Our fluid mechanics group studies fish that swim by bending the whole body, and has nothing to test in its tank.
We need a tethered robotic fish, soft-bodied and tuna-shaped, built in our own prototype workshop.

1. Quantity: five a year. It is a middle-priced laboratory tool. Cost matters, but less than repeatable swimming.
2. Size without the tether: at most 290 mm long, 150 mm wide over any fins and 120 mm high. Mass out of the water: at most 400 g.
3. It swims at 0.2 m/s or faster, with a tail beat of at least 3 Hz. On command it turns to both sides, climbs and dives.
4. Behind the head the body bends in a smooth curve, under a closed skin with no open joints.
5. At rest it neither sinks nor rises, back up and within 5 degrees of level. Since materials vary, this must be adjustable after the fish is built.
6. It works in an indoor freshwater tank, 0.5 m deep.
7. It runs from our bench unit: 7.4 V, 6 A, with fuse and stop switch, through a keyed three-pole MR30 plug. The tether has three wires, each 1.3 mm over its insulation: supply, ground and a single wire for all commands. Its weight must not drag the fish down.
8. If the tail is blocked, its drive must bear 1.4 N m at the output for a short time. A jerk of 30 N on the tether must not pull on any electrical connection.
9. A light, visible from the side of the tank, shows that the fish has power.
10. The workshop has desktop printers, a small mill and a lathe. It cannot cast soft material thicker than about 30 mm in one pour, nor skins thinner than 0.5 mm.

# The design

Stations X run from the nose, heights Z from the centre line, in mm.

## What the water and the tail ask for

A neutral fish of 400 g displaces 400 cm³ at most, so mass caps the girth. I choose a body 260 long, 69 high and 51 wide, estimated at 345 g.

I size the drive for 3.5 Hz, above the 3 Hz asked. A servo swing of ±15° then peaks at 2π × 3.5 × 15 = 330°/s. A further 5° each way is kept for steering.

For a blocked tail the brief asks 1.4 N m at the servo. With cables at a radius of 15, that is 1.4 / 0.015 = 93 N in one cable. The servo itself can stall at 2.8 N m, and then pulls 2.8 / 0.015 = 187 N until its fuse opens.

## Where the bending comes from

| Choice | Option | Outcome |
|---|---|---|
| Tail drive | a servo at each of several tail links | At X 190 the body is 25 × 27, or 27 × 30 at the full 290 length. A standard servo of 40 × 20 × 37 does not fit; a sub-micro gives only 0.15 N m, and every link adds a joint. Rejected |
| | one servo in the head, passive tail | Chosen |
| Tail hinge | pin and return spring | Two more parts in the water, and a stiff spot in the curve. Rejected |
| | band of soft gel | Hinge, spring and skin in one. Chosen |
| Servo's place | output at the rear, X 120 | The swivel ends at X 123, the cable's socket starts at X 122: no free cable. Rejected |
| | output at the front, X 100 | 19 of free cable. Chosen |
| Cable height | servo lowered until its horn is on the centre line | The case's floor drops by at least 14, to Z -39 or lower. The belly is at -34, or -36 in a fish scaled up to 400 g. Rejected |
| | posts hung from the horn | Chosen |
| Drives | cast straight into gel | The tail servo weighs 65 g and displaces 30 cm³, so it sinks the fish. Rejected |
| | shell with air round the servo | Chosen |

Two cables pull in turn on a rigid plate cast into the tail at X 160. Between the shell's rear wall and the tail's front face lie 17 mm of gel. Behind the plate the tail is passive, and its taper and rubber turn the rocking into a wave.

## Torque at the tail

The gel's modulus is 37 kPa, and its band is about 53 high and 41 wide. Bending it by 14° takes E·I·θ/L = 0.037 × 179,000 × 0.244 / 17 ≈ 100 N mm, or 0.1 N m. With the water's load I estimate up to 0.3 N m, still to be tested. The servo gives 2.8 N m stalled and 450°/s free, so at 330°/s it has 2.8 × (1 - 330/450) = 0.75 N m left.

The gel also shortens under the pull. About a third of the stroke is lost, and 20° at the servo gives about 14° at the plate. A spine would save that stroke but stiffen the hinge, so I accept the loss.

## Yoke, swivels and ropes

The yoke is screwed under a stock disc horn. Its posts hang beside the servo's case down to the cables. At a post's root the stress is 93 × 14.1 / 19.9 = 66 N/mm², or 132 with the servo stalled, low against a yield of about 500 for 7075-T6. The post clears the case by 2 and meets it at about 30°, which stops a wrong command.

A swivel in each post keeps the cable within about 3° of straight. Its stem sees 93 × 2.8 / 2.55 = 102 N/mm², or 205 with the servo stalled. Soft 303 yields at about 200, so the drawing must call for cold-drawn bar, which the model doesn't yet. The cable is 1 mm stainless rope in a smooth 1.5 mm jacket. Bare strands would leak along their gaps; the jacket gives the seals a round surface.

## Keeping water and liquid gel out

Each cable leaves through a guide with two O-rings, squeezed by (1.5 - 1.175) / 1.5 = 22%, between three bushes. Another 20 mm of gel lies behind the guide. Each side fin's horn turns in one O-ring. The shell's seams are glued and waxed, and the cast body covers them.

## Climbing and diving

Two sub-micro servos sit back to back in the head, each turning one side fin by ±45°. At 0.26 m/s the water's force on a fin is about 0.5 × 1000 × 0.26² × 0.00087 × 1.5 = 0.04 N. No part of the fin is more than 26 from its axis, so that is 0.001 N m at most. Against a steady 0.05 N m, seal friction will matter more, and is to be tested.

## One command wire, one tether

A small decoder board splits the pulse train for three servos and fuses each. All stalled, they draw 4 + 2 × 0.6 = 5.2 A. The green lamp stands on the front block, so the front body is clear.

The tether stays outside the shell. It passes behind a bar, runs up a potted groove and is squeezed by 0.3 under a screwed clamp. Beyond that it reaches the board without tension. At 30 N the bar, 4.4 long, sees about 15 N/mm². The first 0.2 m of tether hang bare and weigh 1.4 g in water; a sliding foam tube floats the next 1.8 m.

## Pieces and how they are made

At five a year, printing, pouring and hand-fed machining need little tooling.

| Pieces | Material | Process and what it asks |
|---|---|---|
| Front body, nose core | clear silicone | Poured. The nose would be 38 thick, so an 18 mm wide core is cast first |
| Tail body | yellow silicone | Poured round plate, rope ends and fin core |
| Servo support, cover, caps, lid, clamp | ABS | Filament printed; seats for seals and guides drilled to size |
| Drive plate, dorsal fin, side fins | ABS | Filament printed, hollow or lightly filled for lift |
| Keel, tail fin core | ABS | Filament printed solid, on their sides |
| Trim weights | white filled resin | Resin printed, then filed |
| Yoke | aluminium 7075-T6 | Milled from two sides |
| Swivels | stainless 303 | Turned, cross-drilled |
| Cable guides | ABS | Turned from rod, solvent-welded to the support |
| Guide bushes | acetal | Turned |
| Trim hook | stainless 316 | Bent wire |
| Decoder board | FR4 | Etched and soldered |

Servos, horns, O-rings, rope, copper rope ends, screws, lamp, capacitor and plug are bought.

## Setting the float after casting

The weight acts an estimated 1.2 under the lift, which keeps the back up. Sliding the foam tube or filing the two keel weights sets buoyancy. Trial weights hang from a wire hook between them. A steel pin in the tail sets pitch: 2 mm of its length shift the fish by about 1°.

## Building order and service

1. Fit guides, servos, caps, tether, board and keel to the support.
2. Cap the rear ends of the ropes, pull each to 200 N (still 150 in the model), which is above the stalled servo's pull, thread them through the plate and cast the tail.
3. Feed the ropes through guides and swivels, set their length with the servo centred, swage the front stops and pull them to 200 N.
4. Run all servos. Glue on cover and dorsal fin, place the nose core and cast the front.
5. Fit fin seals, horns, side fins and trim pieces, then trim in water.

After step 4 nothing inside can be reached without cutting the gel. That is the price of a closed skin.

## Check against the brief

- **1, quantity and cost:** suited to five a year; not costed, which must be done before release. Repeatable swimming isn't shown: speed at a set beat must be compared from run to run and fish to fish.
- **2, size and mass:** met: 260 of 290 long, 136 of 150 wide, about 105 of 120 high over the hook; about 345 of 400 g by estimate, to be weighed.
- **3, swimming:** the servo has the speed and torque for 3.5 Hz by calculation. Swimming speed, turning, climbing and diving are to be tested.
- **4, smooth bending:** no open joints, but the closed skin is not met yet: the plate's three centring pins and the trim pin's 2 mm hole pierce it. Before release the pins must be cut back and covered with the tail's rubber, and the hole must be plugged anew after each trim. The curve's shape is to be tested.
- **5, hovering and level:** adjustment is provided; the result is to be tested. There is no active balance.
- **6, 0.5 m of water:** to be tested for leaks.
- **7, supply and tether:** met at 7.4 V and 5.2 of 6 A, with three 1.3 mm wires, one of them for commands, and a keyed MR30 plug; the tether's float is to be tested.
- **8, 1.4 N m and 30 N:** to be tested. Yoke and swivels hold 1.4 N m by calculation; the printed plate and the clamp's grip need proof. A stalled servo pulls twice as hard: before release the pull on the rope ends must be raised from the 150 N in the model that follows to 200 N, and swivels and plate must be tested at 187 N too. 1.4 N m exceeds the servo's steady 1.05 N m, so it is a short load only.
- **9, light:** met, a green lamp in clear gel; it stands 8.6 above the board's lid, mostly ahead of the black fin caps.
- **10, casting limits:** met; the nose is split, and the tail fin's core has bare faces instead of a thin film. That leaves about 25 at the thickest, in the tail behind the plate, and 0.7 at the thinnest, under the keel's tab.

Weak spots: the soft hook bends under a knock of about 8 N and is bent back. The dorsal fin's foot and the tail fin core have thin edges that rely on the silicone round them.

design.py (build123d, millimetres) builds the pieces and their assembly, and ends with product, the parts list, where each made piece names the folder of its shop programs. Its other words: bodies: what moves as one, the first standing still; joins: how the copies of a body hold; joints: a tree, each at 0 in the pose drawn; couples: gears, screws, belts and cables; cables: drawn only; order: each copy with the way it comes from, and how far; show: about six seconds of the product at work; stands: false if it is held, hung or bolted down; flexes: a piece that bends as the hinge; in_place: wound, tied or threaded where it sits; limbs: a latch, tab or flap that bends as part of its piece; yearly: how many are made in a year; spec: the ratings, loads, sizes and flows of such a product; drives: what moves each axis. Part 1 of 2:

FILE: design.py
"""Soft robotic tuna: a cable-driven swimmer cast in two silicones round a printed servo module.

X runs from the nose to the tail, Y sideways (the fish's left is -Y), Z up from the centre line.
The castings and the shells that are cast into them have the nose as their origin.
"""
import functools
import math
from types import SimpleNamespace

from build123d import *


# ---- Body
SWIM_Z = 90  # centre line above the floor
SKIN = [  # station, half height, half width
    (0, 1.3, 1.2), (1, 2.6, 2.1), (3, 4.3, 3.3), (10, 9.1, 6.8), (20, 15.3, 11.4), (30, 20.3, 15), (40, 24.6, 18.1),
    (50, 28.1, 20.7), (60, 30.9, 22.7), (70, 32.8, 24.1), (80, 33.9, 24.9), (95, 34.4, 25.3), (110, 34.1, 25.1),
    (120, 33.1, 24.5), (133, 30.6, 23.1), (145, 27.4, 21.3), (156, 24.1, 19.4), (170, 19.9, 16.6), (190, 13.6, 12.3),
    (210, 8.1, 8.1), (226, 5.3, 5.1), (233, 4.2, 3.7), (241, 2.4, 1.6)]
BOUNDARY_X = 156  # gel ahead, yellow rubber behind
FINLET_X, FINLET_PITCH = 136.5, 12.5
FINLET_L, FINLET_T, FINLET_R = 5.5, 2.2, 0.8
FINLET_HEIGHTS = [2.7] * 6 + [1.4]
BELLY_FINLETS = range(2, 6)
# The nose is solid gel, 38 thick, which is too much for one pour: its middle is cast first, and the second pour of the same gel cures to it without a line
NOSE = [  # station, top, bottom, half width of that first pour
    (3, 1, -1, 0.8), (5, 3.2, -3.2, 2), (10, 6.7, -6.7, 4.6), (20, 12.5, -12.5, 8), (30, 15.8, -15.8, 9), (40, 17.6, -17, 9), (50, 18.6, -17, 9), (67, 19, -17, 9)]
NOSE_BAY_X, NOSE_BAY_Z, NOSE_BAY_R = 48, 1, 3  # cut away behind and under these, where the leads loop

# ---- Tail fin
TAIL_FIN = [  # height, leading edge, trailing edge, thickness
    (0, 224, 249, 5.8), (6, 225.6, 249.4, 5.6), (13, 230, 251.2, 5.1), (27, 239.8, 255.7, 4), (38, 248.6, 259.2, 2.9),
    (42.3, 253.5, 260, 2.3), (44, 256.5, 259.7, 1.7), (44.5, 257.9, 259.2, 1.1)]
CORE_LEAD = [(227.8, 4.5), (232.7, 12.7), (242.2, 26.6), (250.7, 37.4), (257.6, 42.5)]
CORE_TRAIL = [(257.9, 41.6), (255.7, 33), (252.4, 23), (248.9, 12), (247, 0)]
CORE_KEY_X, CORE_KEY_D, CORE_NECK = 244, 8, 2.4
# The stalk runs out in this recess, and on through a neck on each face into the key, which fills and vents that way.
CORE_POINT = [(220, 6.5), (228.5, 5.8), (233, 3.4), (237, CORE_NECK / 2), (CORE_KEY_X, CORE_NECK / 2)]
CORE_WEB, CORE_GROOVE = 2, 0.4  # left in the recess; slope of the groove's flanks
CORE_BAND, CORE_BAND_STEP = 12.3, 0.2  # half height of the thicker band across the root
TIE_Z, TIE_PITCH, TIES, TIE_H, TIE_T = 8, 6, 6, 2.4, 1  # ducts through each lobe: the rubber in them ties the leading rim to the trailing one
TONGUE_X, TONGUE_H, TONGUE_HOLE = 221, 5, 2  # root of the core, buried in the stalk
STALK_X = 219  # the fin trails about this station

# ---- Drive plate
PLATE_X, PLATE_T = 160, 4
PLATE_INSET = 2  # under the skin
PLATE_PIN_D, PLATE_PIN_PROUD, PLATE_TOP_PIN = 3, 0.4, 1.8  # pins that centre it in the mould
PLATE_KEYS, PLATE_KEY_D = [(i * y, k * z) for y, z in ((9, 11), (4.2, 15.3)) for i in (-1, 1) for k in (-1, 1)], 4
PLATE_BOSS_W, PLATE_BOSS_H, PLATE_BOSS_L, PLATE_BOSS_TAPER = 18, 26, 12, 0.8  # printed nearly hollow: it grips the rubber and floats the tail
PLATE_CABLE_Y = 14

# ---- Servos
TAIL_SERVO = SimpleNamespace(  # standard size, 25-tooth spline
    length=40.4, width=20, ears=54.5, ear_w=20, ear_t=2.5, pitch=49.5, across=10, hole=4.4, up=10, down=26.7, axis=10.1,
    collar=13, collar_h=1.6, gear=10, spline=5.9, teeth=25, spline_h=3.8, screw=3, wire=1.3, outlet=4)
FIN_SERVO = SimpleNamespace(
    length=22, width=11, ears=32, ear_w=5.5, ear_t=1.5, pitch=28, across=0, hole=2.3, up=4.5, down=12.5, axis=5.5,
    collar=10, collar_h=4, gear=5, spline=4, teeth=21, spline_h=3, screw=2, wire=0.9, outlet=2.2)
HORN_GAP = 0.5  # between a servo's collar and its horn
TAIL_HORN = SimpleNamespace(hub=9, height=5, t=2, d=20, circle=14, holes=4, hole=2.2, floor=1.7, recess=6)  # stock aluminium disc
FIN_HORN = SimpleNamespace(hub=7, height=5.5, t=1.5, d=18, arm=3.6, circle=14, holes=2, hole=1.2, floor=1.5, recess=4.2)  # stock nylon, two arms
SERVO_X, EAR_Z = 100, 2  # tail servo: its output, at the case's front end so that the cables have a long straight run, and the underside of its ears
FIN_X, FIN_Z = 75.3, -4  # axis of the side fins
SERVO_PLAY = 0.3
CHASE_W, CHASE_DEPTH, FIN_CHASE_W, FIN_CHASE_DEPTH = 5, 1.5, 3.4, 0.45  # the leads slide along these as the servos go in
EYELET_D, EYELET_BORE = 4.3, 3  # in the tail servo's ears
WINDOW_FRONT = SERVO_X - TAIL_SERVO.axis - SERVO_PLAY
PILOT_29, PILOT_22 = 2.3, 1.75  # pilot holes of the tapping screws
EAR_PILOT_DEPTH, FIN_PILOT_DEPTH, LID_PILOT_DEPTH = 7.8, 5.6, 5.9

# ---- Yoke, swivels and cables
YOKE_ARM, YOKE_CHAMFER = 15, 0.3
YOKE_T, YOKE_HUB_D, YOKE_BORE = TAIL_HORN.height - TAIL_HORN.t, TAIL_HORN.d, TAIL_HORN.hub + 0.1  # it lies under the horn's disc, centred on its hub
YOKE_Z = EAR_Z + TAIL_SERVO.up + TAIL_SERVO.collar_h + HORN_GAP
YOKE_TOP = YOKE_Z + YOKE_T
YOKE_THREAD, YOKE_THREAD_PITCH = 2, 0.4
POST_D, POST_Z, POST_BORE = 6, 2.8, 3  # the posts hang down beside the servo's case, and meet it 10 degrees past the beat
SWIVEL_D, SWIVEL_Z, SWIVEL_PLAY = 6, -2.2, 0.1  # it turns in its post, greased, and keeps the cable straight
STEM_D, STEM_TOP = POST_BORE - 0.04, YOKE_TOP + 1.5
CLIP_GROOVE, CLIP_GROOVE_W, CLIP_D, CLIP_T = 1.9, 0.55, 4.5, 0.5  # E-clip DIN 6799
ROPE_D = 1  # stainless rope 7 x 7, 550 N, bare only inside its stop and its cap
JACKET_D, JACKET_HOLE = 1.5, 1.6  # the rope is bought in a smooth extruded jacket of white PA12, +-0.05, on which the seals run
CABLE_HOLE, CABLE_MOUTH = 1.7, 2.3  # in the swivel: slack, the cable slides forward through it
STOP_D, STOP_L, STOP_JACKET = 3, 5, 1  # sleeve ahead of the swivel, swaged on rope and jacket, the rope cut flush: it stays off the hull when the posts meet the servo's case
STOP_X = SERVO_X - SWIVEL_D / 2
CRIMP_D, CRIMP_L, CRIMP_END_R = 3, 7, 1  # blind cap behind the plate
CRIMP_ROPE, CRIMP_JACKET = 4.3, 2  # swaged on bare rope, for the pull, and on the jacket, which shuts the strands off from the water
WASHER_D, WASHER_BORE, WASHER_T = 4, 1.7, 0.3
BEAT = 20  # servo travel to each side: 15 of beat and 5 to steer
BAND_W = 41  # mean width of the gel between module and plate
# One cable pulls at a time, and the gel shortens as well as bends: about two thirds of the stroke turn the plate.
CABLE_RATIO = round(YOKE_ARM * PLATE_CABLE_Y / (PLATE_CABLE_Y ** 2 + (BAND_W / 4) ** 2), 2)

# ---- Module
WALL = 1.3
PLAY = 0.25  # glue gap of lips and tenons
GEL_COVER, HULL_X = 1.8, (76, 92, 108, 124, 140)  # the shell follows the skin at this depth: the air in it carries the servos
HOOD_W, HOOD_R, HOOD_FLANK_R, HOOD_CORNER_R, HOOD_CHAMFER = 48, 13, 15, 4.5, 1.5
HOOD_FRONT, HOOD_BROW, HOOD_REAR, HOOD_BOTTOM, HOOD_TOP = 79.5, 82.3, 139.2, -5, 26.3
BROW_R = 3  # blend from the fin servos' block up into the hood
BLOCK_W = 26  # the narrow ends: fin servos ahead, the tail servo's rear ears behind
CHAMBER_W, CHAMBER_FRONT_R, CHAMBER_REAR_R = 37, 4, 7  # air beside and under the servo
SEAM_Z, SEAM_SLOPE = 9, 12  # the cover's seam is one plane, which rises from the rear wall to pass over block and caps
LEDGE_Z, SHOULDER_X = 5, 130.1
SEAT_W, SEAT_BOTTOM = 15, -6.8  # under the servo's front ears
LIP_X, LIP_L, LIP_T, LIP_H = 119, 10, 1.1, 2.2  # a tab inside each flank locates the cover
END_LIP_L = 4  # and a shorter one at each end
BELLY_W, BELLY_EDGE_R, BELLY_R = 23.6, 3, 3.5
BELLY_FRONT, BELLY_REAR, BELLY_BOTTOM, BELLY_HEEL = 76, 132, -29.4, -27.3
BELLY_STEP = (115, 121)
GUSSET = [(BELLY_REAR, -11.5), (138, HOOD_BOTTOM)]
BLOCK_FRONT, BLOCK_REAR, BLOCK_BOTTOM, BLOCK_TOP = 68.5, 82.1, -16.2, 19.2
LAMP_Z, LAMP_NICHE_X = 13.9, 70.8
BRIDGE_X, BRIDGE_L, BRIDGE_R = 106, 10, 2.6
RUN_Y, RUN_Z, RUN_HOLE = -20, (-7.6, -11.9), 3.2  # the two leads on the left flank
TETHER_X, TETHER_D = 113, 2.9  # it leaves the belly on the middle plane, where the mould parts
LEAD_OUT = (13.2, -17.5)  # y, z: the tail servo's lead leaves the right chamber's rear wall
CAPACITOR_X, CAPACITOR_Z, CAPACITOR_D, CAPACITOR_L, CAPACITOR_LEGS, CAPACITOR_PITCH, CAPACITOR_SEAT = 82.7, -20.5, 8, 12, 2.5, 3.5, 5
CAPACITOR_Y, CAPACITOR_BORE = CAPACITOR_L - BLOCK_W / 2, CAPACITOR_D + PLAY  # its foot, and the bore it is glued in

# ---- Cable guides
GUIDE_D, GUIDE_L, GUIDE_R, LEAD_IN = 7.5, 6, 2, 0.4
SOCKET_D, SOCKET_L, SOCKET_FLOOR, SOCKET_LEAD_IN = 6, 5.6, 2.2, 0.3  # drilled in the support
SOCKET_POINT = SOCKET_D / 2 / math.tan(math.radians(118 / 2))  # the cone of its floor keeps the bushes in
SPIGOT_D, SPIGOT_L = SOCKET_D - 0.05, SOCKET_L - 0.1  # ABS in ABS, solvent-welded over its whole length
ORING_BORE, ORING_CORD = JACKET_D, 1.5  # two rings in a row, unstretched, behind 20 of gel that wipes the cable
GLAND_D, GLAND_L, GLAND_LEAD_IN = 3.85, 2.3, 0.3  # 22% squeeze (15 to 27 at the limits of cord and jacket), 73% fill, the rest grease
BUSH_D, BUSH_L, BUSH_CHAMFER, BUSH_PROUD = GLAND_D - 0.03, 2, 0.2, 0.5  # one on each side of each ring: they carry the cable, and centre it
BUSH_Z = [k * (BUSH_L + GLAND_L) - SPIGOT_L - BUSH_PROUD for k in range(3)]
CABLE_WAY = 2.2  # through the guide's nose and the socket's floor

# ---- Tether's anchor, on the right flank. The tether stays outside the hull, so that no pull reaches a seal
GUTTER = [(-2, -26.7), (11, -26.7), (16, -21.2), (16, -8)]  # y, z of the floor of a groove, in which the three wires lie side by side, potted
GUTTER_W, GUTTER_R = 3 * TAIL_SERVO.wire + 2 * PLAY, 5
EYE_Y, EYE_L, EYE_T = 7, 5, 1.2  # bar across the groove's mouth, which turns the pull into it
CLAMP_Y, CLAMP_Z = GUTTER[-1][0] + TAIL_SERVO.wire - 0.3, -14  # the clamp's seat: it squeezes the wires by 0.3
CLAMP_L, CLAMP_W, CLAMP_T, CLAMP_PITCH, CLAMP_HOLE = 14.6, 5, 2, 9.6, 2.4
CLAMP_PILOT_DEPTH, BAY_PLAY = 5.2, 0.6  # the clamp lies in a bay, its screws in blind bosses

# ---- Fin servo caps, seals and side fins
CAP_WALL, CAP_EAR_H, CAP_EDGE_R = 1, 4.7, 0.8
NECK_D, NECK_H, NECK_BORE, NECK_DEPTH = 13, 12.5, 9.5, 2.3  # drilled for an O-ring 7 x 1.5, which runs greased on the horn's hub: 17% squeeze
NECK_POINT = NECK_BORE / 2 / math.tan(math.radians(118 / 2))
FIN_HORN_Z = FIN_SERVO.up + FIN_SERVO.collar_h + HORN_GAP
FIN_ROOT_Z = FIN_HORN_Z + FIN_HORN.height - FIN_HORN.t  # the horn's arms are sunk in the fin's root, which keeps the O-ring in
HORN_GLUE = 0.2  # round them
FIN_BOSS_D, FIN_BOSS_L, FIN_BOSS_WAIST = 10, 15, 3
FIN_SPAN, FIN_AHEAD, FIN_CHORD, FIN_TAPER, FIN_SWEEP, FIN_THICK = 42, 13.5, 32, 0.3, 36, 0.21
FIN_PITCH, FIN_TRAVEL = 10, 45

# ---- Board and lid
BOARD_W, BOARD_BOTTOM, BOARD_TOP, BOARD_T, BOARD_R = 23, -14.8, 12.5, 0.8, 1
BOARD_SCREWS, BOARD_HOLE = [(-5.6, -12.1), (5.6, -12.1)], 2.4
BOARD_PEGS, PEG_D, PEG_L = [(-8.6, 9.6), (8.6, 9.6)], 2, 2.4  # on the support: they locate board and lid
PIN_PITCH = 2.54
TERMINALS = {"tether": (-5.2, -7.7, 3), "tail": (5.2, -7.7, 3), "left fin": (-5.2, -2.6, 3), "right fin": (5.2, -2.6, 3), "capacitor": (0, -12.1, 2)}  # y, z, poles
WINDOW_W, WINDOW_TOP, DUCT_W, DUCT_BOTTOM, DUCT_REAR, DUCT_MOUTH = 19, 0, 7, -14.4, 77.3, (70.3, 74.6)
LID_ROOM, LID_WALL, LID_SPACER_D, LID_SLOT = 2.3, 1.1, 4.6, 1.8
LID_HOLE = 2.8  # coarse clearance for its screws: the pegs alone locate the lid
BOARD_X = BLOCK_FRONT - BOARD_T  # the face that carries the parts
LID_X = BOARD_X - LID_ROOM - LID_WALL
LED_D, LED_FLANGE_D, LED_H, LED_LEG, LED_LEG_L = 5, 5.8, 8.6, 0.5, 4

# ---- Dorsal fin, keel, trim weights and hook
# Foil sections, as for the tail fin. The foot flares under the skin, and the air in it helps to carry the tether.
DORSAL = [(HOOD_TOP, 77, 120, 11), (35, 77.6, 120, 5.4), (42, 78.8, 112, 3.9), (49, 80.6, 101, 3.2), (56, 83.3, 91, 2.4)]
DORSAL_TRAIL = [(83, 55.6), (96, 44.3), (115.3, 36)]  # cut hollow from the tip to the rear corner
DORSAL_TENON = (88, 110, 2.4, 2.8)  # from, to, thickness, depth
KEEL_TENON = (80.5, 88, 6, 2.6)
KEEL_T, KEEL_R, KEEL_FRONT, KEEL_REAR = 8, 2, 77, 90
FRONT_SEAT, REAR_SEAT = (81, -37.4), (88.4, -35.2)  # x, z: each weight sits on a peg under the keel
KEEL_PEG_D, KEEL_PEG_L = 2.6, 4.5
KEEL = [(KEEL_FRONT, BELLY_BOTTOM), (77.6, -34.4), (79.2, FRONT_SEAT[1]), (83, FRONT_SEAT[1]), (83.2, REAR_SEAT[1]), (KEEL_REAR, REAR_SEAT[1]), (KEEL_REAR, BELLY_BOTTOM)]
KEEL_TAB = (89, 96.5, 2, -33.6, -32.2)  # from, to, width, underside, top: it trails from the keel, in the gel
FRONT_WEIGHT = [  # station, top, bottom, left, right: blunt ahead, and drooping toward the hook
    (70.8, -38.4, -39.6, -1, 0.2), (71.3, -36.5, -41.6, -3, 2.2), (72.6, -34.9, -43.3, -4.6, 3.8), (75, -34.1, -44.8, -5.7, 5), (77.5, -34.9, -45.7, -5.5, 5.3),
    (80, -36.2, -45.8, -4.9, 4.9), (82.4, -37.7, -44.9, -3.7, 3.5), (83.6, -39.6, -43.6, -2.1, 1.9), (84, -41.1, -42.3, -0.6, 0.6)]
REAR_WEIGHT = [  # pointed at the hook, and fullest behind
    (85.7, -37, -38.2, -0.6, 0.6), (86.3, -35.7, -40.2, -2.3, 2.1), (87.8, -34.8, -42.7, -3.9, 3.6), (90, -34.8, -44.2, -4.9, 4.6), (92.5, -34.9, -45, -5.3, 5.4),
    (95, -35.1, -45.1, -5.1, 5.5), (97.5, -36.2, -44.1, -3.9, 4.5), (99.1, -38.1, -42.4, -2, 2.6), (99.6, -39.8, -41, -0.3, 0.9)]
HOOK_D, HOOK_X, HOOK_DEPTH = 1.4, 84.6, 6  # wire between the weights, glued in the keel: trial weights hang from it on a thread while the fish is trimmed
HOOK_SHANK, HOOK_LEAN, HOOK_LEAN_R, HOOK_LEG, HOOK_CURL, HOOK_CURL_R, HOOK_END = 8, 26, 12, 6.4, 190, 1.4, 1
HOOK_HOLE, HOOK_MOUTH, HOOK_TOP = HOOK_D + 0.1, HOOK_D + 0.7, REAR_SEAT[1] + HOOK_DEPTH
TRIM_D, TRIM_L, TRIM_GRIP = 3, 8, 0.2  # pin in the tail, whose length is chosen to level the fish: 2 mm give 1 degree
POCKET_X, POCKET_Z, POCKET_L, POCKET_MOUTH = FINLET_X + 3.5 * FINLET_PITCH, -12, 16, 2  # in the tail's belly, between two finlets

# ---- Tether plug
# The tether weighs 7 g/m in water. Its first 0.2 m hang bare; over the other 1.8 m a tube of closed-cell foam, which can be
# slid along it, makes it weightless. The plug lies at the dry end. The floating stretch is drawn short
FOAM_TUBE_D, FOAM_TUBE_X = 4.4, (42, 64)
PLUG_X, PLUG_L, PLUG_W, PLUG_H, PLUG_PITCH, PLUG_PIN = 32, 14, 12, 5, 3.5, 2

SIDES = (-1, 1)
BOTTOM = (Align.CENTER, Align.CENTER, Align.MIN)
TOP = (Align.CENTER, Align.CENTER, Align.MAX)


# ======== Shapes that several pieces share

def resampled(rows, count):
    """Rows at even steps along a smooth curve that never overshoots the given ones."""
    steps = [math.dist(a[:2], b[:2]) for a, b in zip(rows, rows[1:])]
    rates = [[(v - u) / h for u, v in zip(a, b)] for a, b, h in zip(rows, rows[1:], steps)]
    slopes = [rates[0], *([2 * p * q / (p + q) if p * q > 0 else 0 for p, q in zip(a, b)] for a, b in zip(rates, rates[1:])), rates[-1]]
    out = []
    for i in range(count):
        s, k = i * sum(steps) / (count - 1), 0
        while k < len(steps) - 1 and s > steps[k]:
            s, k = s - steps[k], k + 1
        t, h = s / steps[k], steps[k]
        out.append([(1 + 2 * t) * (1 - t) ** 2 * a + t * (1 - t) ** 2 * h * p + t * t * (3 - 2 * t) * b + t * t * (t - 1) * h * q
                    for a, b, p, q in zip(rows[k], rows[k + 1], slopes[k], slopes[k + 1])])
    return out


@functools.cache
def girth(x):
    """Half height and half width of the body at a station."""
    return min(resampled(SKIN, 1000), key=lambda row: abs(row[0] - x))[1:]


def oval(point, count=16):
    """A closed section through point(cos, sin)."""
    turns = [math.tau * (k + 1.5) / count for k in range(count)]
    return Wire([Edge.make_spline([Vector(point(math.cos(t), math.sin(t))) for t in turns], periodic=True, parameters=list(range(count + 1)))])


def foil(z, lead, trail, thick):
    """A symmetric foil section at height z, fullest ahead of its middle."""
    return oval(lambda c, s: ((lead + trail) / 2 + (trail - lead) / 2 * c, thick / 2 * s * (1 - 0.25 * c) / 1.03, z))


def pebble(rows, count=28):
    """A smooth solid through oval sections (station, top, bottom, left, right)."""
    return Solid.make_loft([oval(lambda c, s: (x, (left + right + (right - left) * c) / 2, (top + bottom + (top - bottom) * s) / 2))
                            for x, top, bottom, left, right in resampled(rows, count)])


def slab(x0, x1, width, z0, z1, mode=Mode.ADD):
    """A block between two stations and two heights, centred on the middle plane."""
    with Locations(((x0 + x1) / 2, 0, (z0 + z1) / 2)):
        Box(x1 - x0, width, z1 - z0, mode=mode)


@functools.cache
def skin():
    return Solid.make_loft([oval(lambda c, s: (x, w * c, h * s)) for x, h, w in resampled(SKIN, 48)])


@functools.cache
def tail_foil():
    half = resampled(TAIL_FIN, 14)
    return Solid.make_loft([foil(-z, *rest) for z, *rest in half[:0:-1]] + [foil(*row) for row in half])


def finlets(ahead):
    """The finlets of the gel (ahead) or of the tail."""
    out = []
    for k, height in enumerate(FINLET_HEIGHTS):
        x = FINLET_X + k * FINLET_PITCH
        if (x < BOUNDARY_X) != ahead:
            continue
        fall = math.degrees(math.atan2(girth(x - 2)[0] - girth(x + 2)[0], 4))
        with BuildPart() as finlet:
            with BuildSketch(Plane.XZ):
                with Locations((0, height - FINLET_L / 2)):
                    RectangleRounded(FINLET_L, FINLET_L, 2)
            extrude(amount=FINLET_T / 2, both=True)
            fillet(finlet.faces().filter_by(Plane.XZ).edges(), FINLET_R)
        out += [Rot(turn, 0, 0) * Pos(x, 0, girth(x)[0]) * Rot(0, fall, 0) * finlet.part for turn in ((0, 180) if k in BELLY_FINLETS else (0,))]
    return out


def hull(inset=0.0):
    """The surface that the module's flanks follow, under the skin."""
    depth = GEL_COVER + inset
    with BuildPart() as part:
        for x in HULL_X:
            with BuildSketch(Plane.YZ.offset(x)):
                Ellipse(girth(x)[0] - depth, girth(x)[1] - depth, rotation=90)
        loft()
    return part.part


def hood(inset=0.0):
    """The upper housing, over the servo's ears and the yoke; with an inset, the room in it."""
    front, rear, half, narrow = HOOD_FRONT + inset, HOOD_REAR - inset, HOOD_W / 2 - inset, BLOCK_W / 2 - inset
    bottom, top, brow = HOOD_BOTTOM + inset, HOOD_TOP - inset, HOOD_BROW + inset
    with BuildPart() as part:
        with BuildSketch(Plane.XZ):
            Polygon((front, bottom), (rear, bottom), (rear, top), (brow, top), (front, BLOCK_TOP), align=None)
        extrude(amount=half, both=True)
        fillet(part.edges().filter_by(Axis.X).group_by(Axis.Z)[-1], HOOD_FLANK_R - inset)
        fillet([e for e in part.faces().sort_by(Axis.X)[-1].edges() if e.center().Z > 0], HOOD_R - inset)
        chamfer([e for e in part.edges().group_by(Axis.Z)[0] if e.center().X > brow], HOOD_CHAMFER - 0.6 * inset)
        with BuildSketch() as plan:
            flank = [(0, narrow), (brow, narrow), (brow, half + 0.1), (rear + 1, half + 0.1)]
            Polygon(*[(x, -y) for x, y in flank], *flank[::-1], align=None)
            fillet([v for v in plan.vertices() if abs(v.X - brow) < 0.01 and abs(v.Y) > half], HOOD_CORNER_R - inset)
        extrude(amount=2 * HOOD_TOP, both=True, mode=Mode.INTERSECT)
        with GridLocations(0, 2 * narrow + HOOD_W, 1, 2):  # shoulders, where the cables leave
            slab(SHOULDER_X - inset, HOOD_REAR + 1, HOOD_W, HOOD_BOTTOM, LEDGE_Z + inset, Mode.SUBTRACT)
    return part.part


def chambers(inset=0.0):
    """The air chambers beside and under the servo's case."""
    front, rear = HOOD_BROW + inset, SHOULDER_X - inset
    with BuildPart() as part:
        with BuildSketch() as plan:
            with Locations(((front + rear) / 2, 0)):
                Rectangle(rear - front, CHAMBER_W - 2 * inset)
            fillet(plan.vertices().group_by(Axis.X)[0], CHAMBER_FRONT_R - inset)
            fillet(plan.vertices().group_by(Axis.X)[-1], CHAMBER_REAR_R - inset)
        extrude(amount=BELLY_BOTTOM + inset)
        with BuildSketch(Plane.XZ):  # the heel
            Polygon((BELLY_STEP[0], BELLY_BOTTOM + inset), (HOOD_REAR, BELLY_BOTTOM), (HOOD_REAR, BELLY_HEEL + inset), (BELLY_STEP[1], BELLY_HEEL + inset), align=None)
        extrude(amount=CHAMBER_W, both=True, mode=Mode.SUBTRACT)
    return part.part


def belly():
    """The narrow ends of the lower housing, round the servo's case and the capacitor."""
    with BuildPart() as part:
        with BuildSketch(Plane.XZ) as side:
            Polygon((BELLY_FRONT, 0), (BELLY_FRONT, BELLY_BOTTOM), (BELLY_STEP[0], BELLY_BOTTOM), (BELLY_STEP[1], BELLY_HEEL),
                    (BELLY_REAR, BELLY_HEEL), *GUSSET, (GUSSET[1][0], 0), align=None)
            fillet([v for v in side.vertices() if v.Y < -1 and round(v.X) not in BELLY_STEP], BELLY_R)
        extrude(amount=BELLY_W / 2, both=True)
        fillet([e for e in part.faces().filter_by(Plane.XZ).edges() if e.center().Z < -0.1], BELLY_EDGE_R)
    return part.part


def bay(grow=0.0):
    """The recess in the right flank, for the tether's clamp and its way aft."""
    with BuildPart() as part:
        with Locations((0, CLAMP_Y - grow + HOOD_W / 4, 0)):
            slab(TETHER_X - CLAMP_L / 2 - BAY_PLAY - grow, HOOD_REAR, HOOD_W / 2, CLAMP_Z - CLAMP_W / 2 - BAY_PLAY - grow, HOOD_BOTTOM + grow)
    return part.part


def gutter(grow=0.0):
    """The tether's groove, from the middle of the belly up to the bay."""
    (y0, _), *_, (_, z1) = GUTTER
    with BuildPart() as part:
        with BuildSketch(Plane.YZ.offset(TETHER_X)) as way:
            Polygon(*GUTTER, (HOOD_W / 2, z1), (HOOD_W / 2, 2 * BELLY_BOTTOM), (y0, 2 * BELLY_BOTTOM), align=None)
            fillet([v for v in way.vertices() if any(math.dist((v.X, v.Y), p) < 0.01 for p in GUTTER[1:-1])], GUTTER_R)
            if grow:
                offset(amount=grow)
        extrude(amount=GUTTER_W / 2 + grow, both=True)
    return part.part


CLAMP_AT = Plane((TETHER_X, CLAMP_Y, CLAMP_Z), x_dir=(1, 0, 0), z_dir=(0, 1, 0)).location
CLAMP_HOLES = [Pos(side * CLAMP_PITCH / 2, 0) for side in SIDES]
CLAMP_SCREWS = [CLAMP_AT * hole * Pos(0, 0, CLAMP_T) for hole in CLAMP_HOLES]
CAPACITOR_AT = Pos(CAPACITOR_X, CAPACITOR_Y, CAPACITOR_Z) * Rot(90, 0, 0)
CAPACITOR_TOP = CAPACITOR_AT * Pos(0, 0, CAPACITOR_L)


@functools.cache
def module_outline():
    """Support and cover as one solid."""
    with BuildPart() as part:
        add([hood(), chambers()])
        add(hull(), mode=Mode.INTERSECT)
        add(belly())
        with BuildSketch(Plane.XZ):  # block of the fin servos, with a niche for the lamp
            Polygon((BLOCK_FRONT, BLOCK_BOTTOM), (HOOD_BROW, BLOCK_BOTTOM), (HOOD_BROW, BLOCK_TOP), (LAMP_NICHE_X, BLOCK_TOP),
                    (LAMP_NICHE_X, LAMP_Z), (BLOCK_FRONT, LAMP_Z), align=None)
        extrude(amount=BLOCK_W / 2, both=True)
        fillet(part.edges().filter_by(Axis.Y).sort_by_distance((HOOD_FRONT, 0, BLOCK_TOP))[0], BROW_R)
        add(bay(), mode=Mode.SUBTRACT)
        with Locations(CAPACITOR_TOP):  # boss of the capacitor, and its way in
            Cylinder(CAPACITOR_BORE / 2 + WALL, CAPACITOR_SEAT, align=TOP)
            Cylinder(CAPACITOR_BORE / 2, CAPACITOR_L, align=BOTTOM, mode=Mode.SUBTRACT)
        with BuildSketch(Plane.YZ.offset(BRIDGE_X)):  # bridge over the leads
            with Locations((RUN_Y - BRIDGE_R, RUN_Z[1] - BRIDGE_R)):
                RectangleRounded(4 * BRIDGE_R, -RUN_Z[1] + BRIDGE_R, BRIDGE_R, align=(Align.MIN, Align.MIN))
        extrude(amount=BRIDGE_L / 2, both=True)
    return part.part


@functools.cache
def module_room():
    """What the tail servo and the yoke stand in."""
    s = TAIL_SERVO
    window_w, (x0, x1, thick, depth) = s.width + 2 * SERVO_PLAY, KEEL_TENON
    seat_foot, boss = SEAT_BOTTOM - WINDOW_FRONT + BLOCK_REAR, SOCKET_D / 2 + WALL
    with BuildPart() as part:
        add([hood(WALL), chambers(WALL)])
        add(hull(WALL), mode=Mode.INTERSECT)
        slab(0, BLOCK_REAR, HOOD_W, HOOD_BOTTOM, HOOD_TOP, Mode.SUBTRACT)  # bulkhead
        with BuildSketch(Plane.XZ):  # round the capacitor, under the fin servos
            Polygon((BELLY_FRONT + WALL, BELLY_BOTTOM + BELLY_R), (WINDOW_FRONT, BELLY_BOTTOM + BELLY_R), (WINDOW_FRONT, SEAT_BOTTOM),
                    (BLOCK_REAR, seat_foot), (BELLY_FRONT + WALL, BLOCK_BOTTOM - 1), align=None)
        extrude(amount=BELLY_W / 2 - WALL, both=True)
        fillet(part.edges().filter_by(Axis.Z).group_by(Axis.X)[0], BELLY_EDGE_R - WALL)  # the wall stays even round the belly's front corners
        with BuildSketch(Plane.XZ):  # seat of the front ears
            Polygon((BLOCK_REAR, EAR_Z), (BLOCK_REAR, seat_foot), (WINDOW_FRONT, SEAT_BOTTOM), (WINDOW_FRONT, EAR_Z), align=None)
        extrude(amount=SEAT_W / 2, both=True, mode=Mode.SUBTRACT)
        slab(SHOULDER_X - WALL, HOOD_REAR, HOOD_W, HOOD_BOTTOM, EAR_Z, Mode.SUBTRACT)  # seat of the rear ears
        with GridLocations(0, window_w + GUIDE_D, 1, 2):  # walls behind the cable guides
            slab(SHOULDER_X - WALL, HOOD_REAR, GUIDE_D, EAR_Z, LEDGE_Z + WALL, Mode.SUBTRACT)
        with Locations(*GUIDE_SEATS):  # bosses round their sockets
            Cylinder(boss, SOCKET_L + SOCKET_FLOOR, align=TOP, mode=Mode.SUBTRACT)
        with GridLocations(0, 2 * YOKE_ARM + boss, 1, 2):  # which stand on the hood's floor
            slab(SHOULDER_X - SOCKET_L - SOCKET_FLOOR, SHOULDER_X, boss, -boss, 0, Mode.SUBTRACT)
        add([bay(WALL), gutter(WALL)], mode=Mode.SUBTRACT)
        slab(*BELLY_STEP, CHAMBER_W, BELLY_BOTTOM, BELLY_HEEL + WALL, Mode.SUBTRACT)  # the heel's ramp is filled, and backs the groove
        with Locations(*[CLAMP_AT * hole for hole in CLAMP_HOLES]):
            Cylinder(CLAMP_W / 2, CLAMP_PILOT_DEPTH + WALL, align=TOP, mode=Mode.SUBTRACT)
        slab(x0 - PLAY - WALL, x1 + PLAY + WALL, thick + 2 * (PLAY + WALL), BELLY_BOTTOM, BELLY_BOTTOM + depth + PLAY + WALL, Mode.SUBTRACT)  # over the keel's tenon
        with Locations((0, CAPACITOR_SEAT - BLOCK_W / 2 - CAPACITOR_L, 0)):  # seat of the capacitor
            slab(BELLY_FRONT, CAPACITOR_X + CAPACITOR_BORE / 2 + WALL, 2 * CAPACITOR_L, BELLY_BOTTOM, CAPACITOR_Z + CAPACITOR_BORE / 2 + WALL, Mode.SUBTRACT)
            slab(BELLY_FRONT, HOOD_BROW + WALL, 2 * CAPACITOR_L, CAPACITOR_Z, HOOD_BOTTOM, Mode.SUBTRACT)
        with BuildSketch(Plane.XY.offset(EAR_Z)):  # window for the standard servo's case of 40.4 x 20
            with Locations((WINDOW_FRONT, 0)):
                RectangleRounded(s.length + 2 * SERVO_PLAY, window_w, 1, align=(Align.MIN, Align.CENTER))
        extrude(amount=-s.down - SERVO_PLAY)
    return part.part


def on_seam(x):
    """The place at a station on the module's seam, z square to it."""
    return Pos(x, 0, SEAM_Z + (HOOD_REAR - x) * math.tan(math.radians(SEAM_SLOPE))) * Rot(0, SEAM_SLOPE, 0)


def cover_side():
    """All that lies above the module's seam."""
    with BuildPart() as part:
        with Locations(on_seam(SERVO_X)):
            Box(2 * HOOD_W, 2 * HOOD_W, HOOD_TOP, align=BOTTOM)
    return part.part


def ear_holes(s):
    """A servo's screw holes, about its output."""
    mid = s.axis - s.length / 2
    return [(mid + i * s.pitch / 2, y) for i in SIDES for y in sorted({-s.across / 2, s.across / 2})]


def spline_top(s):
    return s.up + s.collar_h + s.spline_h


def fin_seat(side):
    """Where a fin servo's ears bear: z points outward along the fin's axis, x downward."""
    return Plane((FIN_X, side * BLOCK_W / 2, FIN_Z), x_dir=(0, 0, -1), z_dir=(0, side, 0)).location


def aft(x, y=0, z=0):
    """A place whose z points to the tail."""
    return Pos(x, y, z) * Rot(0, 90, 0)


def forward(x, y=0, z=0):
    """A place whose z points to the nose."""
    return Pos(x, y, z) * Rot(0, -90, 0)


def rod(start, end, d):
    a, b = Vector(start), Vector(end)
    return Solid.make_cylinder(d / 2, (b - a).length, Plane(a, z_dir=b - a))


TAIL_SEAT = Pos(SERVO_X, 0, EAR_Z) * Rot(0, 0, 180)
TAIL_EARS = [TAIL_SEAT * Pos(x, y) for x, y in ear_holes(TAIL_SERVO)]
GUIDE_SEATS = [aft(SHOULDER_X, side * YOKE_ARM) for side in SIDES]
FIN_SCREW_Z = spline_top(FIN_SERVO) + FIN_HORN.floor


# ======== Printed pieces

def make_servo_support():
    f = FIN_SERVO
    fin_floor, fin_roof = FIN_Z - f.axis - SERVO_PLAY, FIN_Z - f.axis + f.length + SERVO_PLAY
    fin_half = f.width / 2 + SERVO_PLAY
    with BuildPart() as support:
        add(module_outline())
        add([cover_side(), module_room()], mode=Mode.SUBTRACT)
        with Locations(*TAIL_EARS):  # standard servo, holes on 49.5 x 10
            Cylinder(PILOT_29 / 2, EAR_PILOT_DEPTH, align=TOP, mode=Mode.SUBTRACT)
        slab(WINDOW_FRONT - CHASE_DEPTH, SERVO_X, CHASE_W, SEAT_BOTTOM - CHASE_DEPTH, EAR_Z, Mode.SUBTRACT)
        with Locations(*GUIDE_SEATS):  # sockets of the cable guides, and their way in
            Cylinder(GUIDE_D / 2 + PLAY / 2, HOOD_REAR - SHOULDER_X, align=BOTTOM, mode=Mode.SUBTRACT)
            Cylinder(SOCKET_D / 2, SOCKET_L, align=TOP, mode=Mode.SUBTRACT)
            Cone(SOCKET_D / 2, SOCKET_D / 2 + SOCKET_LEAD_IN, SOCKET_LEAD_IN, align=TOP, mode=Mode.SUBTRACT)
            with Locations((0, 0, -SOCKET_L)):
                Cone(0, SOCKET_D / 2, SOCKET_POINT, align=TOP, mode=Mode.SUBTRACT)
                Cylinder(CABLE_WAY / 2, SOCKET_FLOOR, align=TOP, mode=Mode.SUBTRACT)
        slab(FIN_X - fin_half, FIN_X + fin_half, BLOCK_W, fin_floor, fin_roof, Mode.SUBTRACT)  # both fin servos, back to back
        slab(FIN_X - FIN_CHASE_W / 2, FIN_X + FIN_CHASE_W / 2, BLOCK_W, fin_floor - FIN_CHASE_DEPTH, fin_floor, Mode.SUBTRACT)
        with Locations(*[fin_seat(side) * Pos(x, y) for side in SIDES for x, y in ear_holes(f)]):
            Cylinder(PILOT_22 / 2, FIN_PILOT_DEPTH, align=TOP, mode=Mode.SUBTRACT)
        slab(BLOCK_FRONT, FIN_X, WINDOW_W, fin_floor, WINDOW_TOP, Mode.SUBTRACT)  # room for the board's solder joints
        slab(BLOCK_FRONT, DUCT_REAR, DUCT_W, DUCT_BOTTOM, fin_floor, Mode.SUBTRACT)  # the fin servos' leads, potted
        slab(*DUCT_MOUTH, DUCT_W, BLOCK_BOTTOM, DUCT_BOTTOM, Mode.SUBTRACT)
        with Locations(*[aft(BLOCK_FRONT, y, z) for y, z in BOARD_SCREWS]):
            Cylinder(PILOT_22 / 2, LID_PILOT_DEPTH, align=BOTTOM, mode=Mode.SUBTRACT)
        with BuildPart(*[forward(BLOCK_FRONT, y, z) for y, z in BOARD_PEGS]) as pegs:
            Cylinder(PEG_D / 2, PEG_L, align=BOTTOM)
            chamfer(pegs.edges().group_by(Axis.X)[0], PLAY)
        with Locations(CAPACITOR_AT):  # the capacitor is glued in flush
            Cylinder(CAPACITOR_BORE / 2, CAPACITOR_L, align=BOTTOM, mode=Mode.SUBTRACT)
        with Locations(aft(BELLY_FRONT, CAPACITOR_Y + CAPACITOR_LEGS, CAPACITOR_Z)):  # its lead
            Hole(RUN_HOLE / 2, 2 * WALL)
        with Locations(*[aft(BRIDGE_X, RUN_Y, z) for z in RUN_Z]):
            Cylinder(RUN_HOLE / 2, BRIDGE_L, mode=Mode.SUBTRACT)
        with BuildPart(mode=Mode.SUBTRACT):  # the tether's groove, less the bar across its mouth
            add(gutter())
            with BuildSketch(Plane.YZ.offset(TETHER_X)):
                with Locations((EYE_Y, BELLY_BOTTOM + EYE_T / 2)):
                    SlotOverall(EYE_L, EYE_T)
            extrude(amount=GUTTER_W, both=True, mode=Mode.SUBTRACT)
        with Locations(*[CLAMP_AT * hole for hole in CLAMP_HOLES]):
            Cylinder(PILOT_22 / 2, CLAMP_PILOT_DEPTH, align=TOP, mode=Mode.SUBTRACT)
        with Locations(aft(SHOULDER_X - CHAMBER_REAR_R, *LEAD_OUT)):  # potted
            Cylinder(RUN_HOLE / 2, CHAMBER_REAR_R + 1, align=BOTTOM, mode=Mode.SUBTRACT)
        x0, x1, thick, depth = KEEL_TENON
        slab(x0 - PLAY, x1 + PLAY, thick + 2 * PLAY, BELLY_BOTTOM, BELLY_BOTTOM + depth + PLAY, Mode.SUBTRACT)
    return support.part


def make_module_cover():
    """Its flat rim lands on the support's, and four tabs locate it."""
    x0, x1, thick, depth = DORSAL_TENON
    narrowest = LIP_X + LIP_L / 2
    h, w = (v - GEL_COVER - WALL for v in girth(narrowest))
    inner = round(w * math.sqrt(1 - (on_seam(narrowest).position.Z / h) ** 2), 1)  # the room's half width at the tabs
    tabs = [(on_seam(LIP_X) * Pos(0, side * inner, 0) * Rot(0, 0, 90 * side), LIP_L) for side in SIDES]
    tabs += [(Pos(on_seam(x).position) * Rot(0, 0, turn), END_LIP_L) for x, turn in ((BLOCK_REAR, 180), (HOOD_REAR - WALL, 0))]
    with BuildPart() as cover:
        add(module_outline())
        add(cover_side(), mode=Mode.INTERSECT)
        add(module_room(), mode=Mode.SUBTRACT)
        for place, length in tabs:
            with BuildSketch(Plane(place * Rot(90, 0, 0))):
                Polygon((-PLAY - LIP_T, -LIP_H), (-PLAY - LEAD_IN, -LIP_H), (-PLAY, LEAD_IN - LIP_H), (-PLAY, 0), (0, PLAY), (WALL / 4, 2 * PLAY), (WALL / 4, LIP_H),
                        (-PLAY - LIP_T, LIP_H), align=None)
            extrude(amount=length / 2, both=True)
        slab(HOOD_BROW, x1 + WALL, thick + 2 * WALL, HOOD_TOP - depth - WALL, HOOD_TOP - WALL / 2)  # spine under the dorsal fin
        slab(x0 - PLAY, x1 + PLAY, thick + 2 * PLAY, HOOD_TOP - depth - PLAY, HOOD_TOP, Mode.SUBTRACT)
    return cover.part


def cap_outline():
    f = FIN_SERVO
    mid, half = f.axis - f.length / 2, f.width / 2 + SERVO_PLAY + CAP_WALL
    with BuildPart() as part:
        with BuildSketch():  # over the ears
            with Locations((mid, 0)):
                RectangleRounded(2 * (BLOCK_TOP - FIN_Z + mid), 2 * half, half - 2)
        extrude(amount=CAP_EAR_H)
        fillet(part.edges().group_by(Axis.Z)[-1], CAP_EDGE_R)
        with BuildSketch():  # over the case
            with Locations((mid, 0)):
                RectangleRounded(f.length + 2 * (SERVO_PLAY + CAP_WALL), 2 * half, 1.5)
        extrude(amount=f.up + SERVO_PLAY + CAP_WALL)
        fillet(part.edges().group_by(Axis.Z)[-1], CAP_EDGE_R)
        with Locations((-f.collar / 2 - f.gear * 0.15, 0, 0)):  # over the second gear
            Cylinder(f.gear / 2 + SERVO_PLAY + CAP_WALL, f.up + f.collar_h + SERVO_PLAY + CAP_WALL, align=BOTTOM)
        fillet(part.edges().group_by(Axis.Z)[-1], CAP_EDGE_R)
        Cylinder(NECK_D / 2, NECK_H, align=BOTTOM)  # the neck passes the skin, and centres the module in the mould
    return part.part


def make_fin_servo_cap():
    f = FIN_SERVO
    mid, collar_top = f.axis - f.length / 2, f.up + f.collar_h + SERVO_PLAY
    with BuildPart() as cap:
        add(cap_outline())
        with BuildSketch():  # loose on the servo's case: horn and O-ring are tried on, and centre the cap while the glue sets
            with Locations((mid, 0)):
                RectangleRounded(f.length + 2 * SERVO_PLAY, f.width + 2 * SERVO_PLAY, 0.5)
        extrude(amount=f.up + SERVO_PLAY, mode=Mode.SUBTRACT)
        with BuildSketch():
            with Locations((mid, 0)):
                RectangleRounded(f.ears + 1, f.ear_w + 0.6, 0.8)
        extrude(amount=CAP_EAR_H - CAP_WALL, mode=Mode.SUBTRACT)
        Cylinder(f.collar / 2 + SERVO_PLAY, collar_top, align=BOTTOM, mode=Mode.SUBTRACT)
        with Locations((-f.collar / 2 - f.gear * 0.15, 0, 0)):
            Cylinder(f.gear / 2 + SERVO_PLAY, collar_top, align=BOTTOM, mode=Mode.SUBTRACT)
        Hole(FIN_HORN.hub / 2 + SERVO_PLAY)
        with Locations((0, 0, NECK_H)):  # gland of the O-ring
            CounterSinkHole(NECK_BORE / 2, NECK_BORE / 2 + GLAND_LEAD_IN, NECK_DEPTH, 90)
            with Locations((0, 0, -NECK_DEPTH)):
                Cone(0, NECK_BORE / 2, NECK_POINT, align=TOP, mode=Mode.SUBTRACT)
    return cap.part


def lid_outline():
    with BuildPart() as part:
        slab(LID_X, BLOCK_FRONT, BLOCK_W, BLOCK_BOTTOM, LAMP_Z)
        fillet(part.edges().filter_by(Axis.X), 1.5)
        chamfer(part.faces().sort_by(Axis.X)[0].edges(), 0.6)
    return part.part


def make_board_lid():
    with BuildPart() as lid:
        add(lid_outline())
        with BuildSketch(Plane.YZ.offset(BLOCK_FRONT)):
            with Locations((0, (BOARD_BOTTOM + BOARD_TOP) / 2)):
                RectangleRounded(BOARD_W + 2 * PLAY, BOARD_TOP - BOARD_BOTTOM + 2 * PLAY, BOARD_R)
        extrude(amount=-BOARD_T - LID_ROOM, mode=Mode.SUBTRACT)
        with Locations(*[forward(BOARD_X, y, z) for y, z in BOARD_SCREWS]):  # spacers that clamp the board
            Cylinder(LID_SPACER_D / 2, LID_ROOM + LID_WALL / 2, align=BOTTOM)
            Hole(LID_HOLE / 2)
        with Locations(*[aft(BOARD_X, y, z) for y, z in BOARD_PEGS]):  # sockets for the support's pegs
            Cylinder(LID_SPACER_D / 2, LID_ROOM + LID_WALL / 2, align=TOP)
            CounterSinkHole(BOARD_HOLE / 2, BOARD_HOLE / 2 + PLAY, PEG_L - BOARD_T + LEAD_IN, 90)
        with BuildSketch(Plane.YZ.offset(LID_X)):  # slots, open to the edge, so that the lid goes on over the soldered leads; then they are potted
            for y, z, poles in TERMINALS.values():
                with Locations((y, z)):
                    SlotCenterToCenter((poles - 1) * PIN_PITCH, LID_SLOT)
                    Rectangle(BLOCK_W / 2, LID_SLOT, rotation=math.degrees(math.atan2(0 if y else z, y)), align=(Align.MIN, Align.CENTER))
        extrude(amount=BLOCK_FRONT - LID_X, mode=Mode.SUBTRACT)
        slab(BOARD_X - LED_LEG - PLAY, BLOCK_FRONT, PIN_PITCH + 2 * LED_LEG, BOARD_TOP, LAMP_Z, Mode.SUBTRACT)  # the lamp's legs
    return lid.part


def make_dorsal_fin():
    x0, x1, thick, depth = DORSAL_TENON
    (_, tip), (rear, _) = DORSAL_TRAIL[0], DORSAL_TRAIL[-1]
    with BuildPart() as fin:
        add(Solid.make_loft([foil(*row) for row in resampled(DORSAL, 6)]))
        with BuildSketch(Plane.XZ):
            with BuildLine():
                ThreePointArc(*DORSAL_TRAIL)
                Polyline(DORSAL_TRAIL[-1], (rear, 0), (BLOCK_FRONT, 0), (BLOCK_FRONT, tip), DORSAL_TRAIL[0])
            make_face()
        extrude(amount=HOOD_W / 2, both=True, mode=Mode.INTERSECT)
        slab(x0, x1, thick, HOOD_TOP - depth, HOOD_TOP)
    return fin.part

def keel_outline():
    x0, x1, thick, depth = KEEL_TENON
    with BuildPart() as part:
        with BuildSketch(Plane.XZ):
            Polygon(*KEEL, align=None)
        extrude(amount=KEEL_T, both=True)
        with BuildSketch():
            with Locations((KEEL_FRONT, 0)):
                RectangleRounded(KEEL_REAR - KEEL_FRONT, KEEL_T, KEEL_R, align=(Align.MIN, Align.CENTER))
        extrude(amount=2 * BELLY_BOTTOM, mode=Mode.INTERSECT)
        slab(x0, x1, thick, BELLY_BOTTOM, BELLY_BOTTOM + depth)
        slab(*KEEL_TAB)
        for x, z in (FRONT_SEAT, REAR_SEAT):
            with BuildPart(Pos(x, 0, z)) as peg:
                Cylinder(KEEL_PEG_D / 2, KEEL_PEG_L, align=TOP)
                chamfer(peg.edges().group_by(Axis.Z)[0], LEAD_IN)
    return part.part


def make_keel():
    with BuildPart() as keel:
        add(keel_outline())
        with Locations(Pos(HOOK_X, 0, REAR_SEAT[1]) * Rot(180, 0, 0)):
            CounterSinkHole(HOOK_HOLE / 2, HOOK_MOUTH / 2, HOOK_DEPTH, 90)
    return keel.part


def trim_weight(rows, seat):
    """A rounded lump, hollowed to bed on the keel."""
    x, z = seat
    with BuildPart() as weight:
        add(pebble(rows))
        with BuildSketch(Plane.XZ):
            Polygon(*KEEL, align=None)
        extrude(amount=KEEL_T, both=True, mode=Mode.SUBTRACT)
        with Locations((x, 0, z - KEEL_PEG_L - PLAY)):
            Cylinder((KEEL_PEG_D + PLAY) / 2, 2 * KEEL_PEG_L, align=BOTTOM, mode=Mode.SUBTRACT)
    return weight.part


def make_front_trim_weight():
    return trim_weight(FRONT_WEIGHT, FRONT_SEAT)


def make_rear_trim_weight():
    return trim_weight(REAR_WEIGHT, REAR_SEAT)


def clamp_outline():
    with BuildPart() as part:
        with BuildSketch():
            RectangleRounded(CLAMP_L, CLAMP_W, 1)
        extrude(amount=CLAMP_T)
    return part.part


def make_tether_clamp():
    with BuildPart() as clamp:
        add(clamp_outline())
        chamfer(clamp.edges().group_by(Axis.Z)[0], LEAD_IN)  # where the wires run in and out
        with Locations(*CLAMP_HOLES):
            Hole(CLAMP_HOLE / 2)
    return clamp.part


@functools.cache
def make_drive_plate():
    mid = PLATE_X + PLATE_T / 2
    h, w = (round(v, 1) for v in girth(mid))
    with BuildPart() as plate:
        with BuildSketch(Plane.YZ.offset(PLATE_X)):
            Ellipse(w - PLATE_INSET, h - PLATE_INSET)
            with Locations(*PLATE_KEYS):  # the rubber runs through these
                Circle(PLATE_KEY_D / 2, mode=Mode.SUBTRACT)
        extrude(amount=PLATE_T)
        for x, share in ((0, 1), (PLATE_BOSS_L, PLATE_BOSS_TAPER)):
            with BuildSketch(Plane.YZ.offset(PLATE_X + PLATE_T + x)):
                Ellipse(share * PLATE_BOSS_W / 2, share * PLATE_BOSS_H / 2)
        loft()
        for turn, reach in ((-90, w + PLATE_PIN_PROUD), (0, h + PLATE_TOP_PIN), (90, w + PLATE_PIN_PROUD)):
            with Locations(Pos(mid, 0, 0) * Rot(turn, 0, 0) * Pos(0, 0, reach)):
                Cylinder(PLATE_PIN_D / 2, 2 * PLATE_INSET + PLATE_TOP_PIN, align=TOP)
        with Locations(*[aft(mid, side * PLATE_CABLE_Y) for side in SIDES]):
            Hole(JACKET_HOLE / 2)
    return plate.part


@functools.cache
def core_blank():
    """The core's outline, right through the fin. The rubber's film over its faces is too thin to mould, so ties hold the rim"""
    mirrored = lambda points: [(x, -z) for x, z in points[::-1]]
    with BuildPart() as part:
        for y in (-TAIL_FIN[0][3], 0, TAIL_FIN[0][3]):  # its edges are grooved, to hold the rim
            lead, trail = ([(x + way * CORE_GROOVE * abs(y), z) for x, z in edge] for way, edge in ((-1, CORE_LEAD), (1, CORE_TRAIL)))
            with BuildSketch(Plane.XZ.offset(y)):
                with BuildLine():
                    Spline(*lead)
                    Line(lead[-1], trail[0])
                    Spline(*trail, *mirrored(trail)[1:])
                    Line(mirrored(trail)[-1], mirrored(lead)[0])
                    Spline(*mirrored(lead))
                    Line(mirrored(lead)[-1], lead[0])
                make_face()
        loft(ruled=True)
        with Locations(Pos(CORE_KEY_X, 0, 0) * Rot(90, 0, 0)):  # the rubber runs through here and ties the rim on
            Hole(CORE_KEY_D / 2)
        for side in SIDES:
            with BuildSketch(Plane.XZ.offset(side * CORE_WEB / 2)):
                Polygon(*mirrored(CORE_POINT)[::-1], *CORE_POINT[::-1], align=None)
            extrude(amount=side * TAIL_FIN[0][3], mode=Mode.SUBTRACT)
        with BuildSketch(Plane.YZ.offset(STALK_X)):
            with Locations(*[(0, side * (TIE_Z + k * TIE_PITCH)) for side in SIDES for k in range(TIES)]):
                SlotOverall(TIE_H, TIE_T, rotation=90)
        extrude(amount=2 * (CORE_TRAIL[0][0] - STALK_X), mode=Mode.SUBTRACT)
    return part.part


def core_tongue():
    with BuildPart() as part:
        with BuildSketch(Plane.XZ):
            with Locations((TONGUE_X + TONGUE_H, 0)):
                SlotOverall(2 * TONGUE_H, TONGUE_H)
            with Locations((TONGUE_X + TONGUE_H / 2, 0)):
                Circle(TONGUE_HOLE / 2, mode=Mode.SUBTRACT)
        extrude(amount=CORE_WEB / 2, both=True)
    return part.part


def core_band():
    """The thicker band across the root."""
    half = [(z, lead - 1, trail + 1, thick + 2 * CORE_BAND_STEP) for z, lead, trail, thick in resampled(TAIL_FIN[:3], 4)]
    with BuildPart() as part:
        add(Solid.make_loft([foil(-z, *rest) for z, *rest in half[:0:-1]] + [foil(*row) for row in half]))
        slab(STALK_X, CORE_TRAIL[0][0], HOOD_W, -CORE_BAND, CORE_BAND, Mode.INTERSECT)
    return part.part


@functools.cache
def make_tail_fin_core():
    with BuildPart() as core:
        add([tail_foil(), core_band()])
        add(core_blank(), mode=Mode.INTERSECT)
        add(core_tongue())
    return core.part


def make_side_fin():
    rows = []
    for share, cut in ((0, 1), (0.45, 1), (0.9, 1), (0.965, 0.85), (1, 0.45)):  # the tip is rounded off
        chord = FIN_CHORD * (1 - (1 - FIN_TAPER) * share)
        trail = -FIN_AHEAD + share * FIN_SPAN * math.tan(math.radians(FIN_SWEEP)) + chord * (1 - 0.2 * (1 - cut))
        rows.append((FIN_ROOT_Z + share * FIN_SPAN, trail - chord * cut, trail, FIN_THICK * chord * math.sqrt(cut)))
    with BuildPart() as fin:
        add(Solid.make_loft([foil(*row) for row in resampled(rows, 20)]))
        with BuildSketch(Plane.YZ):  # boss round the horn's hub
            with Locations((0, FIN_ROOT_Z + FIN_BOSS_WAIST)):
                Ellipse(FIN_BOSS_D / 2, FIN_BOSS_L - FIN_BOSS_WAIST)
            with Locations((0, FIN_ROOT_Z)):
                Rectangle(FIN_BOSS_D, 2 * FIN_BOSS_L, align=(Align.MIN, Align.MIN), mode=Mode.INTERSECT)
        revolve(axis=Axis.Z)
        with BuildSketch(Plane.XY.offset(FIN_ROOT_Z)):  # pocket for the horn, whose arms turn the fin
            SlotOverall(FIN_HORN.d + 2 * HORN_GLUE, FIN_HORN.arm + 2 * HORN_GLUE)
            Circle(FIN_HORN.hub / 2 + HORN_GLUE)
        extrude(amount=FIN_HORN.t, mode=Mode.SUBTRACT)
        with Locations((0, 0, FIN_SCREW_Z)):  # over the screw's head
            Cylinder(FIN_HORN.recess / 2, CAP_M2[2] + 2 * PLAY, align=BOTTOM, mode=Mode.SUBTRACT)
    return fin.part


# ======== Machined pieces and the board

YOKE_POSTS = [(0, side * YOKE_ARM) for side in SIDES]
YOKE_HOLES = PolarLocations(TAIL_HORN.circle / 2, TAIL_HORN.holes).locations


def yoke_outline():
    """The cross-bar: hub and post ends, joined by their tangents. Each arc as (centre, radius, start, end)."""
    hub, end = YOKE_HUB_D / 2, POST_D / 2
    rim = [((0, 0), hub), (YOKE_POSTS[1], end), ((0, 0), hub), (YOKE_POSTS[0], end)]
    normals = [math.atan2(b[1] - a[1], b[0] - a[0]) - math.acos((r - s) / math.dist(a, b)) for (a, r), (b, s) in zip(rim, rim[1:] + rim[:1])]
    return [(c, r, normals[k - 1], normals[k]) for k, (c, r) in enumerate(rim)]


def make_yoke():
    """Screwed under the servo's horn, it carries the swivels down to the centre line. There the cables pull level with the
    lower of the servo's two ball bearings, which bear them as they would on a plain horn."""
    on = lambda c, r, a: (c[0] + r * math.cos(a), c[1] + r * math.sin(a))
    arcs = yoke_outline()
    with BuildPart() as yoke:
        with BuildSketch(Plane.XY.offset(YOKE_Z)):
            with BuildLine():
                for (c, r, a, b), (c2, r2, a2, _) in zip(arcs, arcs[1:] + arcs[:1]):
                    RadiusArc(on(c, r, a), on(c, r, b), -r)
                    Line(on(c, r, b), on(c2, r2, a2))
            make_face()
        extrude(amount=YOKE_T)
        chamfer(yoke.edges().group_by(Axis.Z)[-1], YOKE_CHAMFER)
        with Locations((0, 0, YOKE_TOP)):  # stock 25-tooth disc horn: hub D9, four holes on 14
            CounterSinkHole(YOKE_BORE / 2, YOKE_BORE / 2 + YOKE_CHAMFER, YOKE_T, 90)
            with Locations(*YOKE_HOLES):
                Hole(YOKE_THREAD / 2)
        with BuildSketch(Plane.XY.offset(YOKE_Z)):
            with Locations(*YOKE_POSTS):
                Circle(POST_D / 2)
        extrude(amount=POST_Z - YOKE_Z)
        with Locations(*[Pos(x, y, POST_Z) * Rot(180, 0, 0) for x, y in YOKE_POSTS]):
            CounterSinkHole(POST_BORE / 2, POST_BORE / 2 + YOKE_CHAMFER, YOKE_TOP - POST_Z, 90)
    return yoke.part


def make_swivel():
    """The cable runs through its head, on z = 0."""
    head_top = POST_Z - SWIVEL_PLAY
    with BuildPart() as swivel:
        with Locations((0, 0, SWIVEL_Z)):
            Cylinder(SWIVEL_D / 2, head_top - SWIVEL_Z, align=BOTTOM)
            chamfer(swivel.edges().group_by(Axis.Z)[-1], YOKE_CHAMFER)
            Cylinder(STEM_D / 2, STEM_TOP - SWIVEL_Z, align=BOTTOM)
        fillet(swivel.faces().filter_by(Plane.XY).sort_by(Axis.Z)[1].inner_wires()[0].edges(), YOKE_CHAMFER)
        chamfer(swivel.edges().group_by(Axis.Z)[-1], YOKE_CHAMFER)
        with BuildSketch(Plane.XY.offset(YOKE_TOP)):  # groove for the E-clip DIN 6799 1.9
            Circle(STEM_D)
            Circle(CLIP_GROOVE / 2, mode=Mode.SUBTRACT)
        extrude(amount=CLIP_GROOVE_W, mode=Mode.SUBTRACT)
        with Locations(aft(SWIVEL_D / 2)):  # the mouth is flared toward the tail
            CounterSinkHole(CABLE_HOLE / 2, CABLE_MOUTH / 2, SWIVEL_D, 90)
    return swivel.part


def guide_outline():
    with BuildPart() as part:
        Cylinder(GUIDE_D / 2, GUIDE_L, align=BOTTOM)
        fillet(part.edges().group_by(Axis.Z)[-1], GUIDE_R)
    return part.part


def make_cable_guide():
    with BuildPart() as guide:
        add(guide_outline())
        Cylinder(SPIGOT_D / 2, SPIGOT_L, align=TOP)
        chamfer(guide.edges().group_by(Axis.Z)[0], SOCKET_LEAD_IN)
        with Locations(Pos(0, 0, -SPIGOT_L) * Rot(180, 0, 0)):  # for bushes and O-rings; it opens inside the hull, away from the cement
            CounterSinkHole(GLAND_D / 2, GLAND_D / 2 + GLAND_LEAD_IN, SPIGOT_L + BUSH_Z[-1] + BUSH_L, 90)
        with Locations((0, 0, GUIDE_L)):
            CounterSinkHole(CABLE_WAY / 2, CABLE_WAY / 2 + LEAD_IN, GUIDE_L, 90)
    return guide.part


def make_guide_bush():
    with BuildPart() as bush:
        Cylinder(BUSH_D / 2, BUSH_L, align=BOTTOM)
        Hole(JACKET_HOLE / 2)
        chamfer(bush.edges().group_by(Axis.Z)[-1], BUSH_CHAMFER)  # this end goes in first, and meets the cable first
    return bush.part
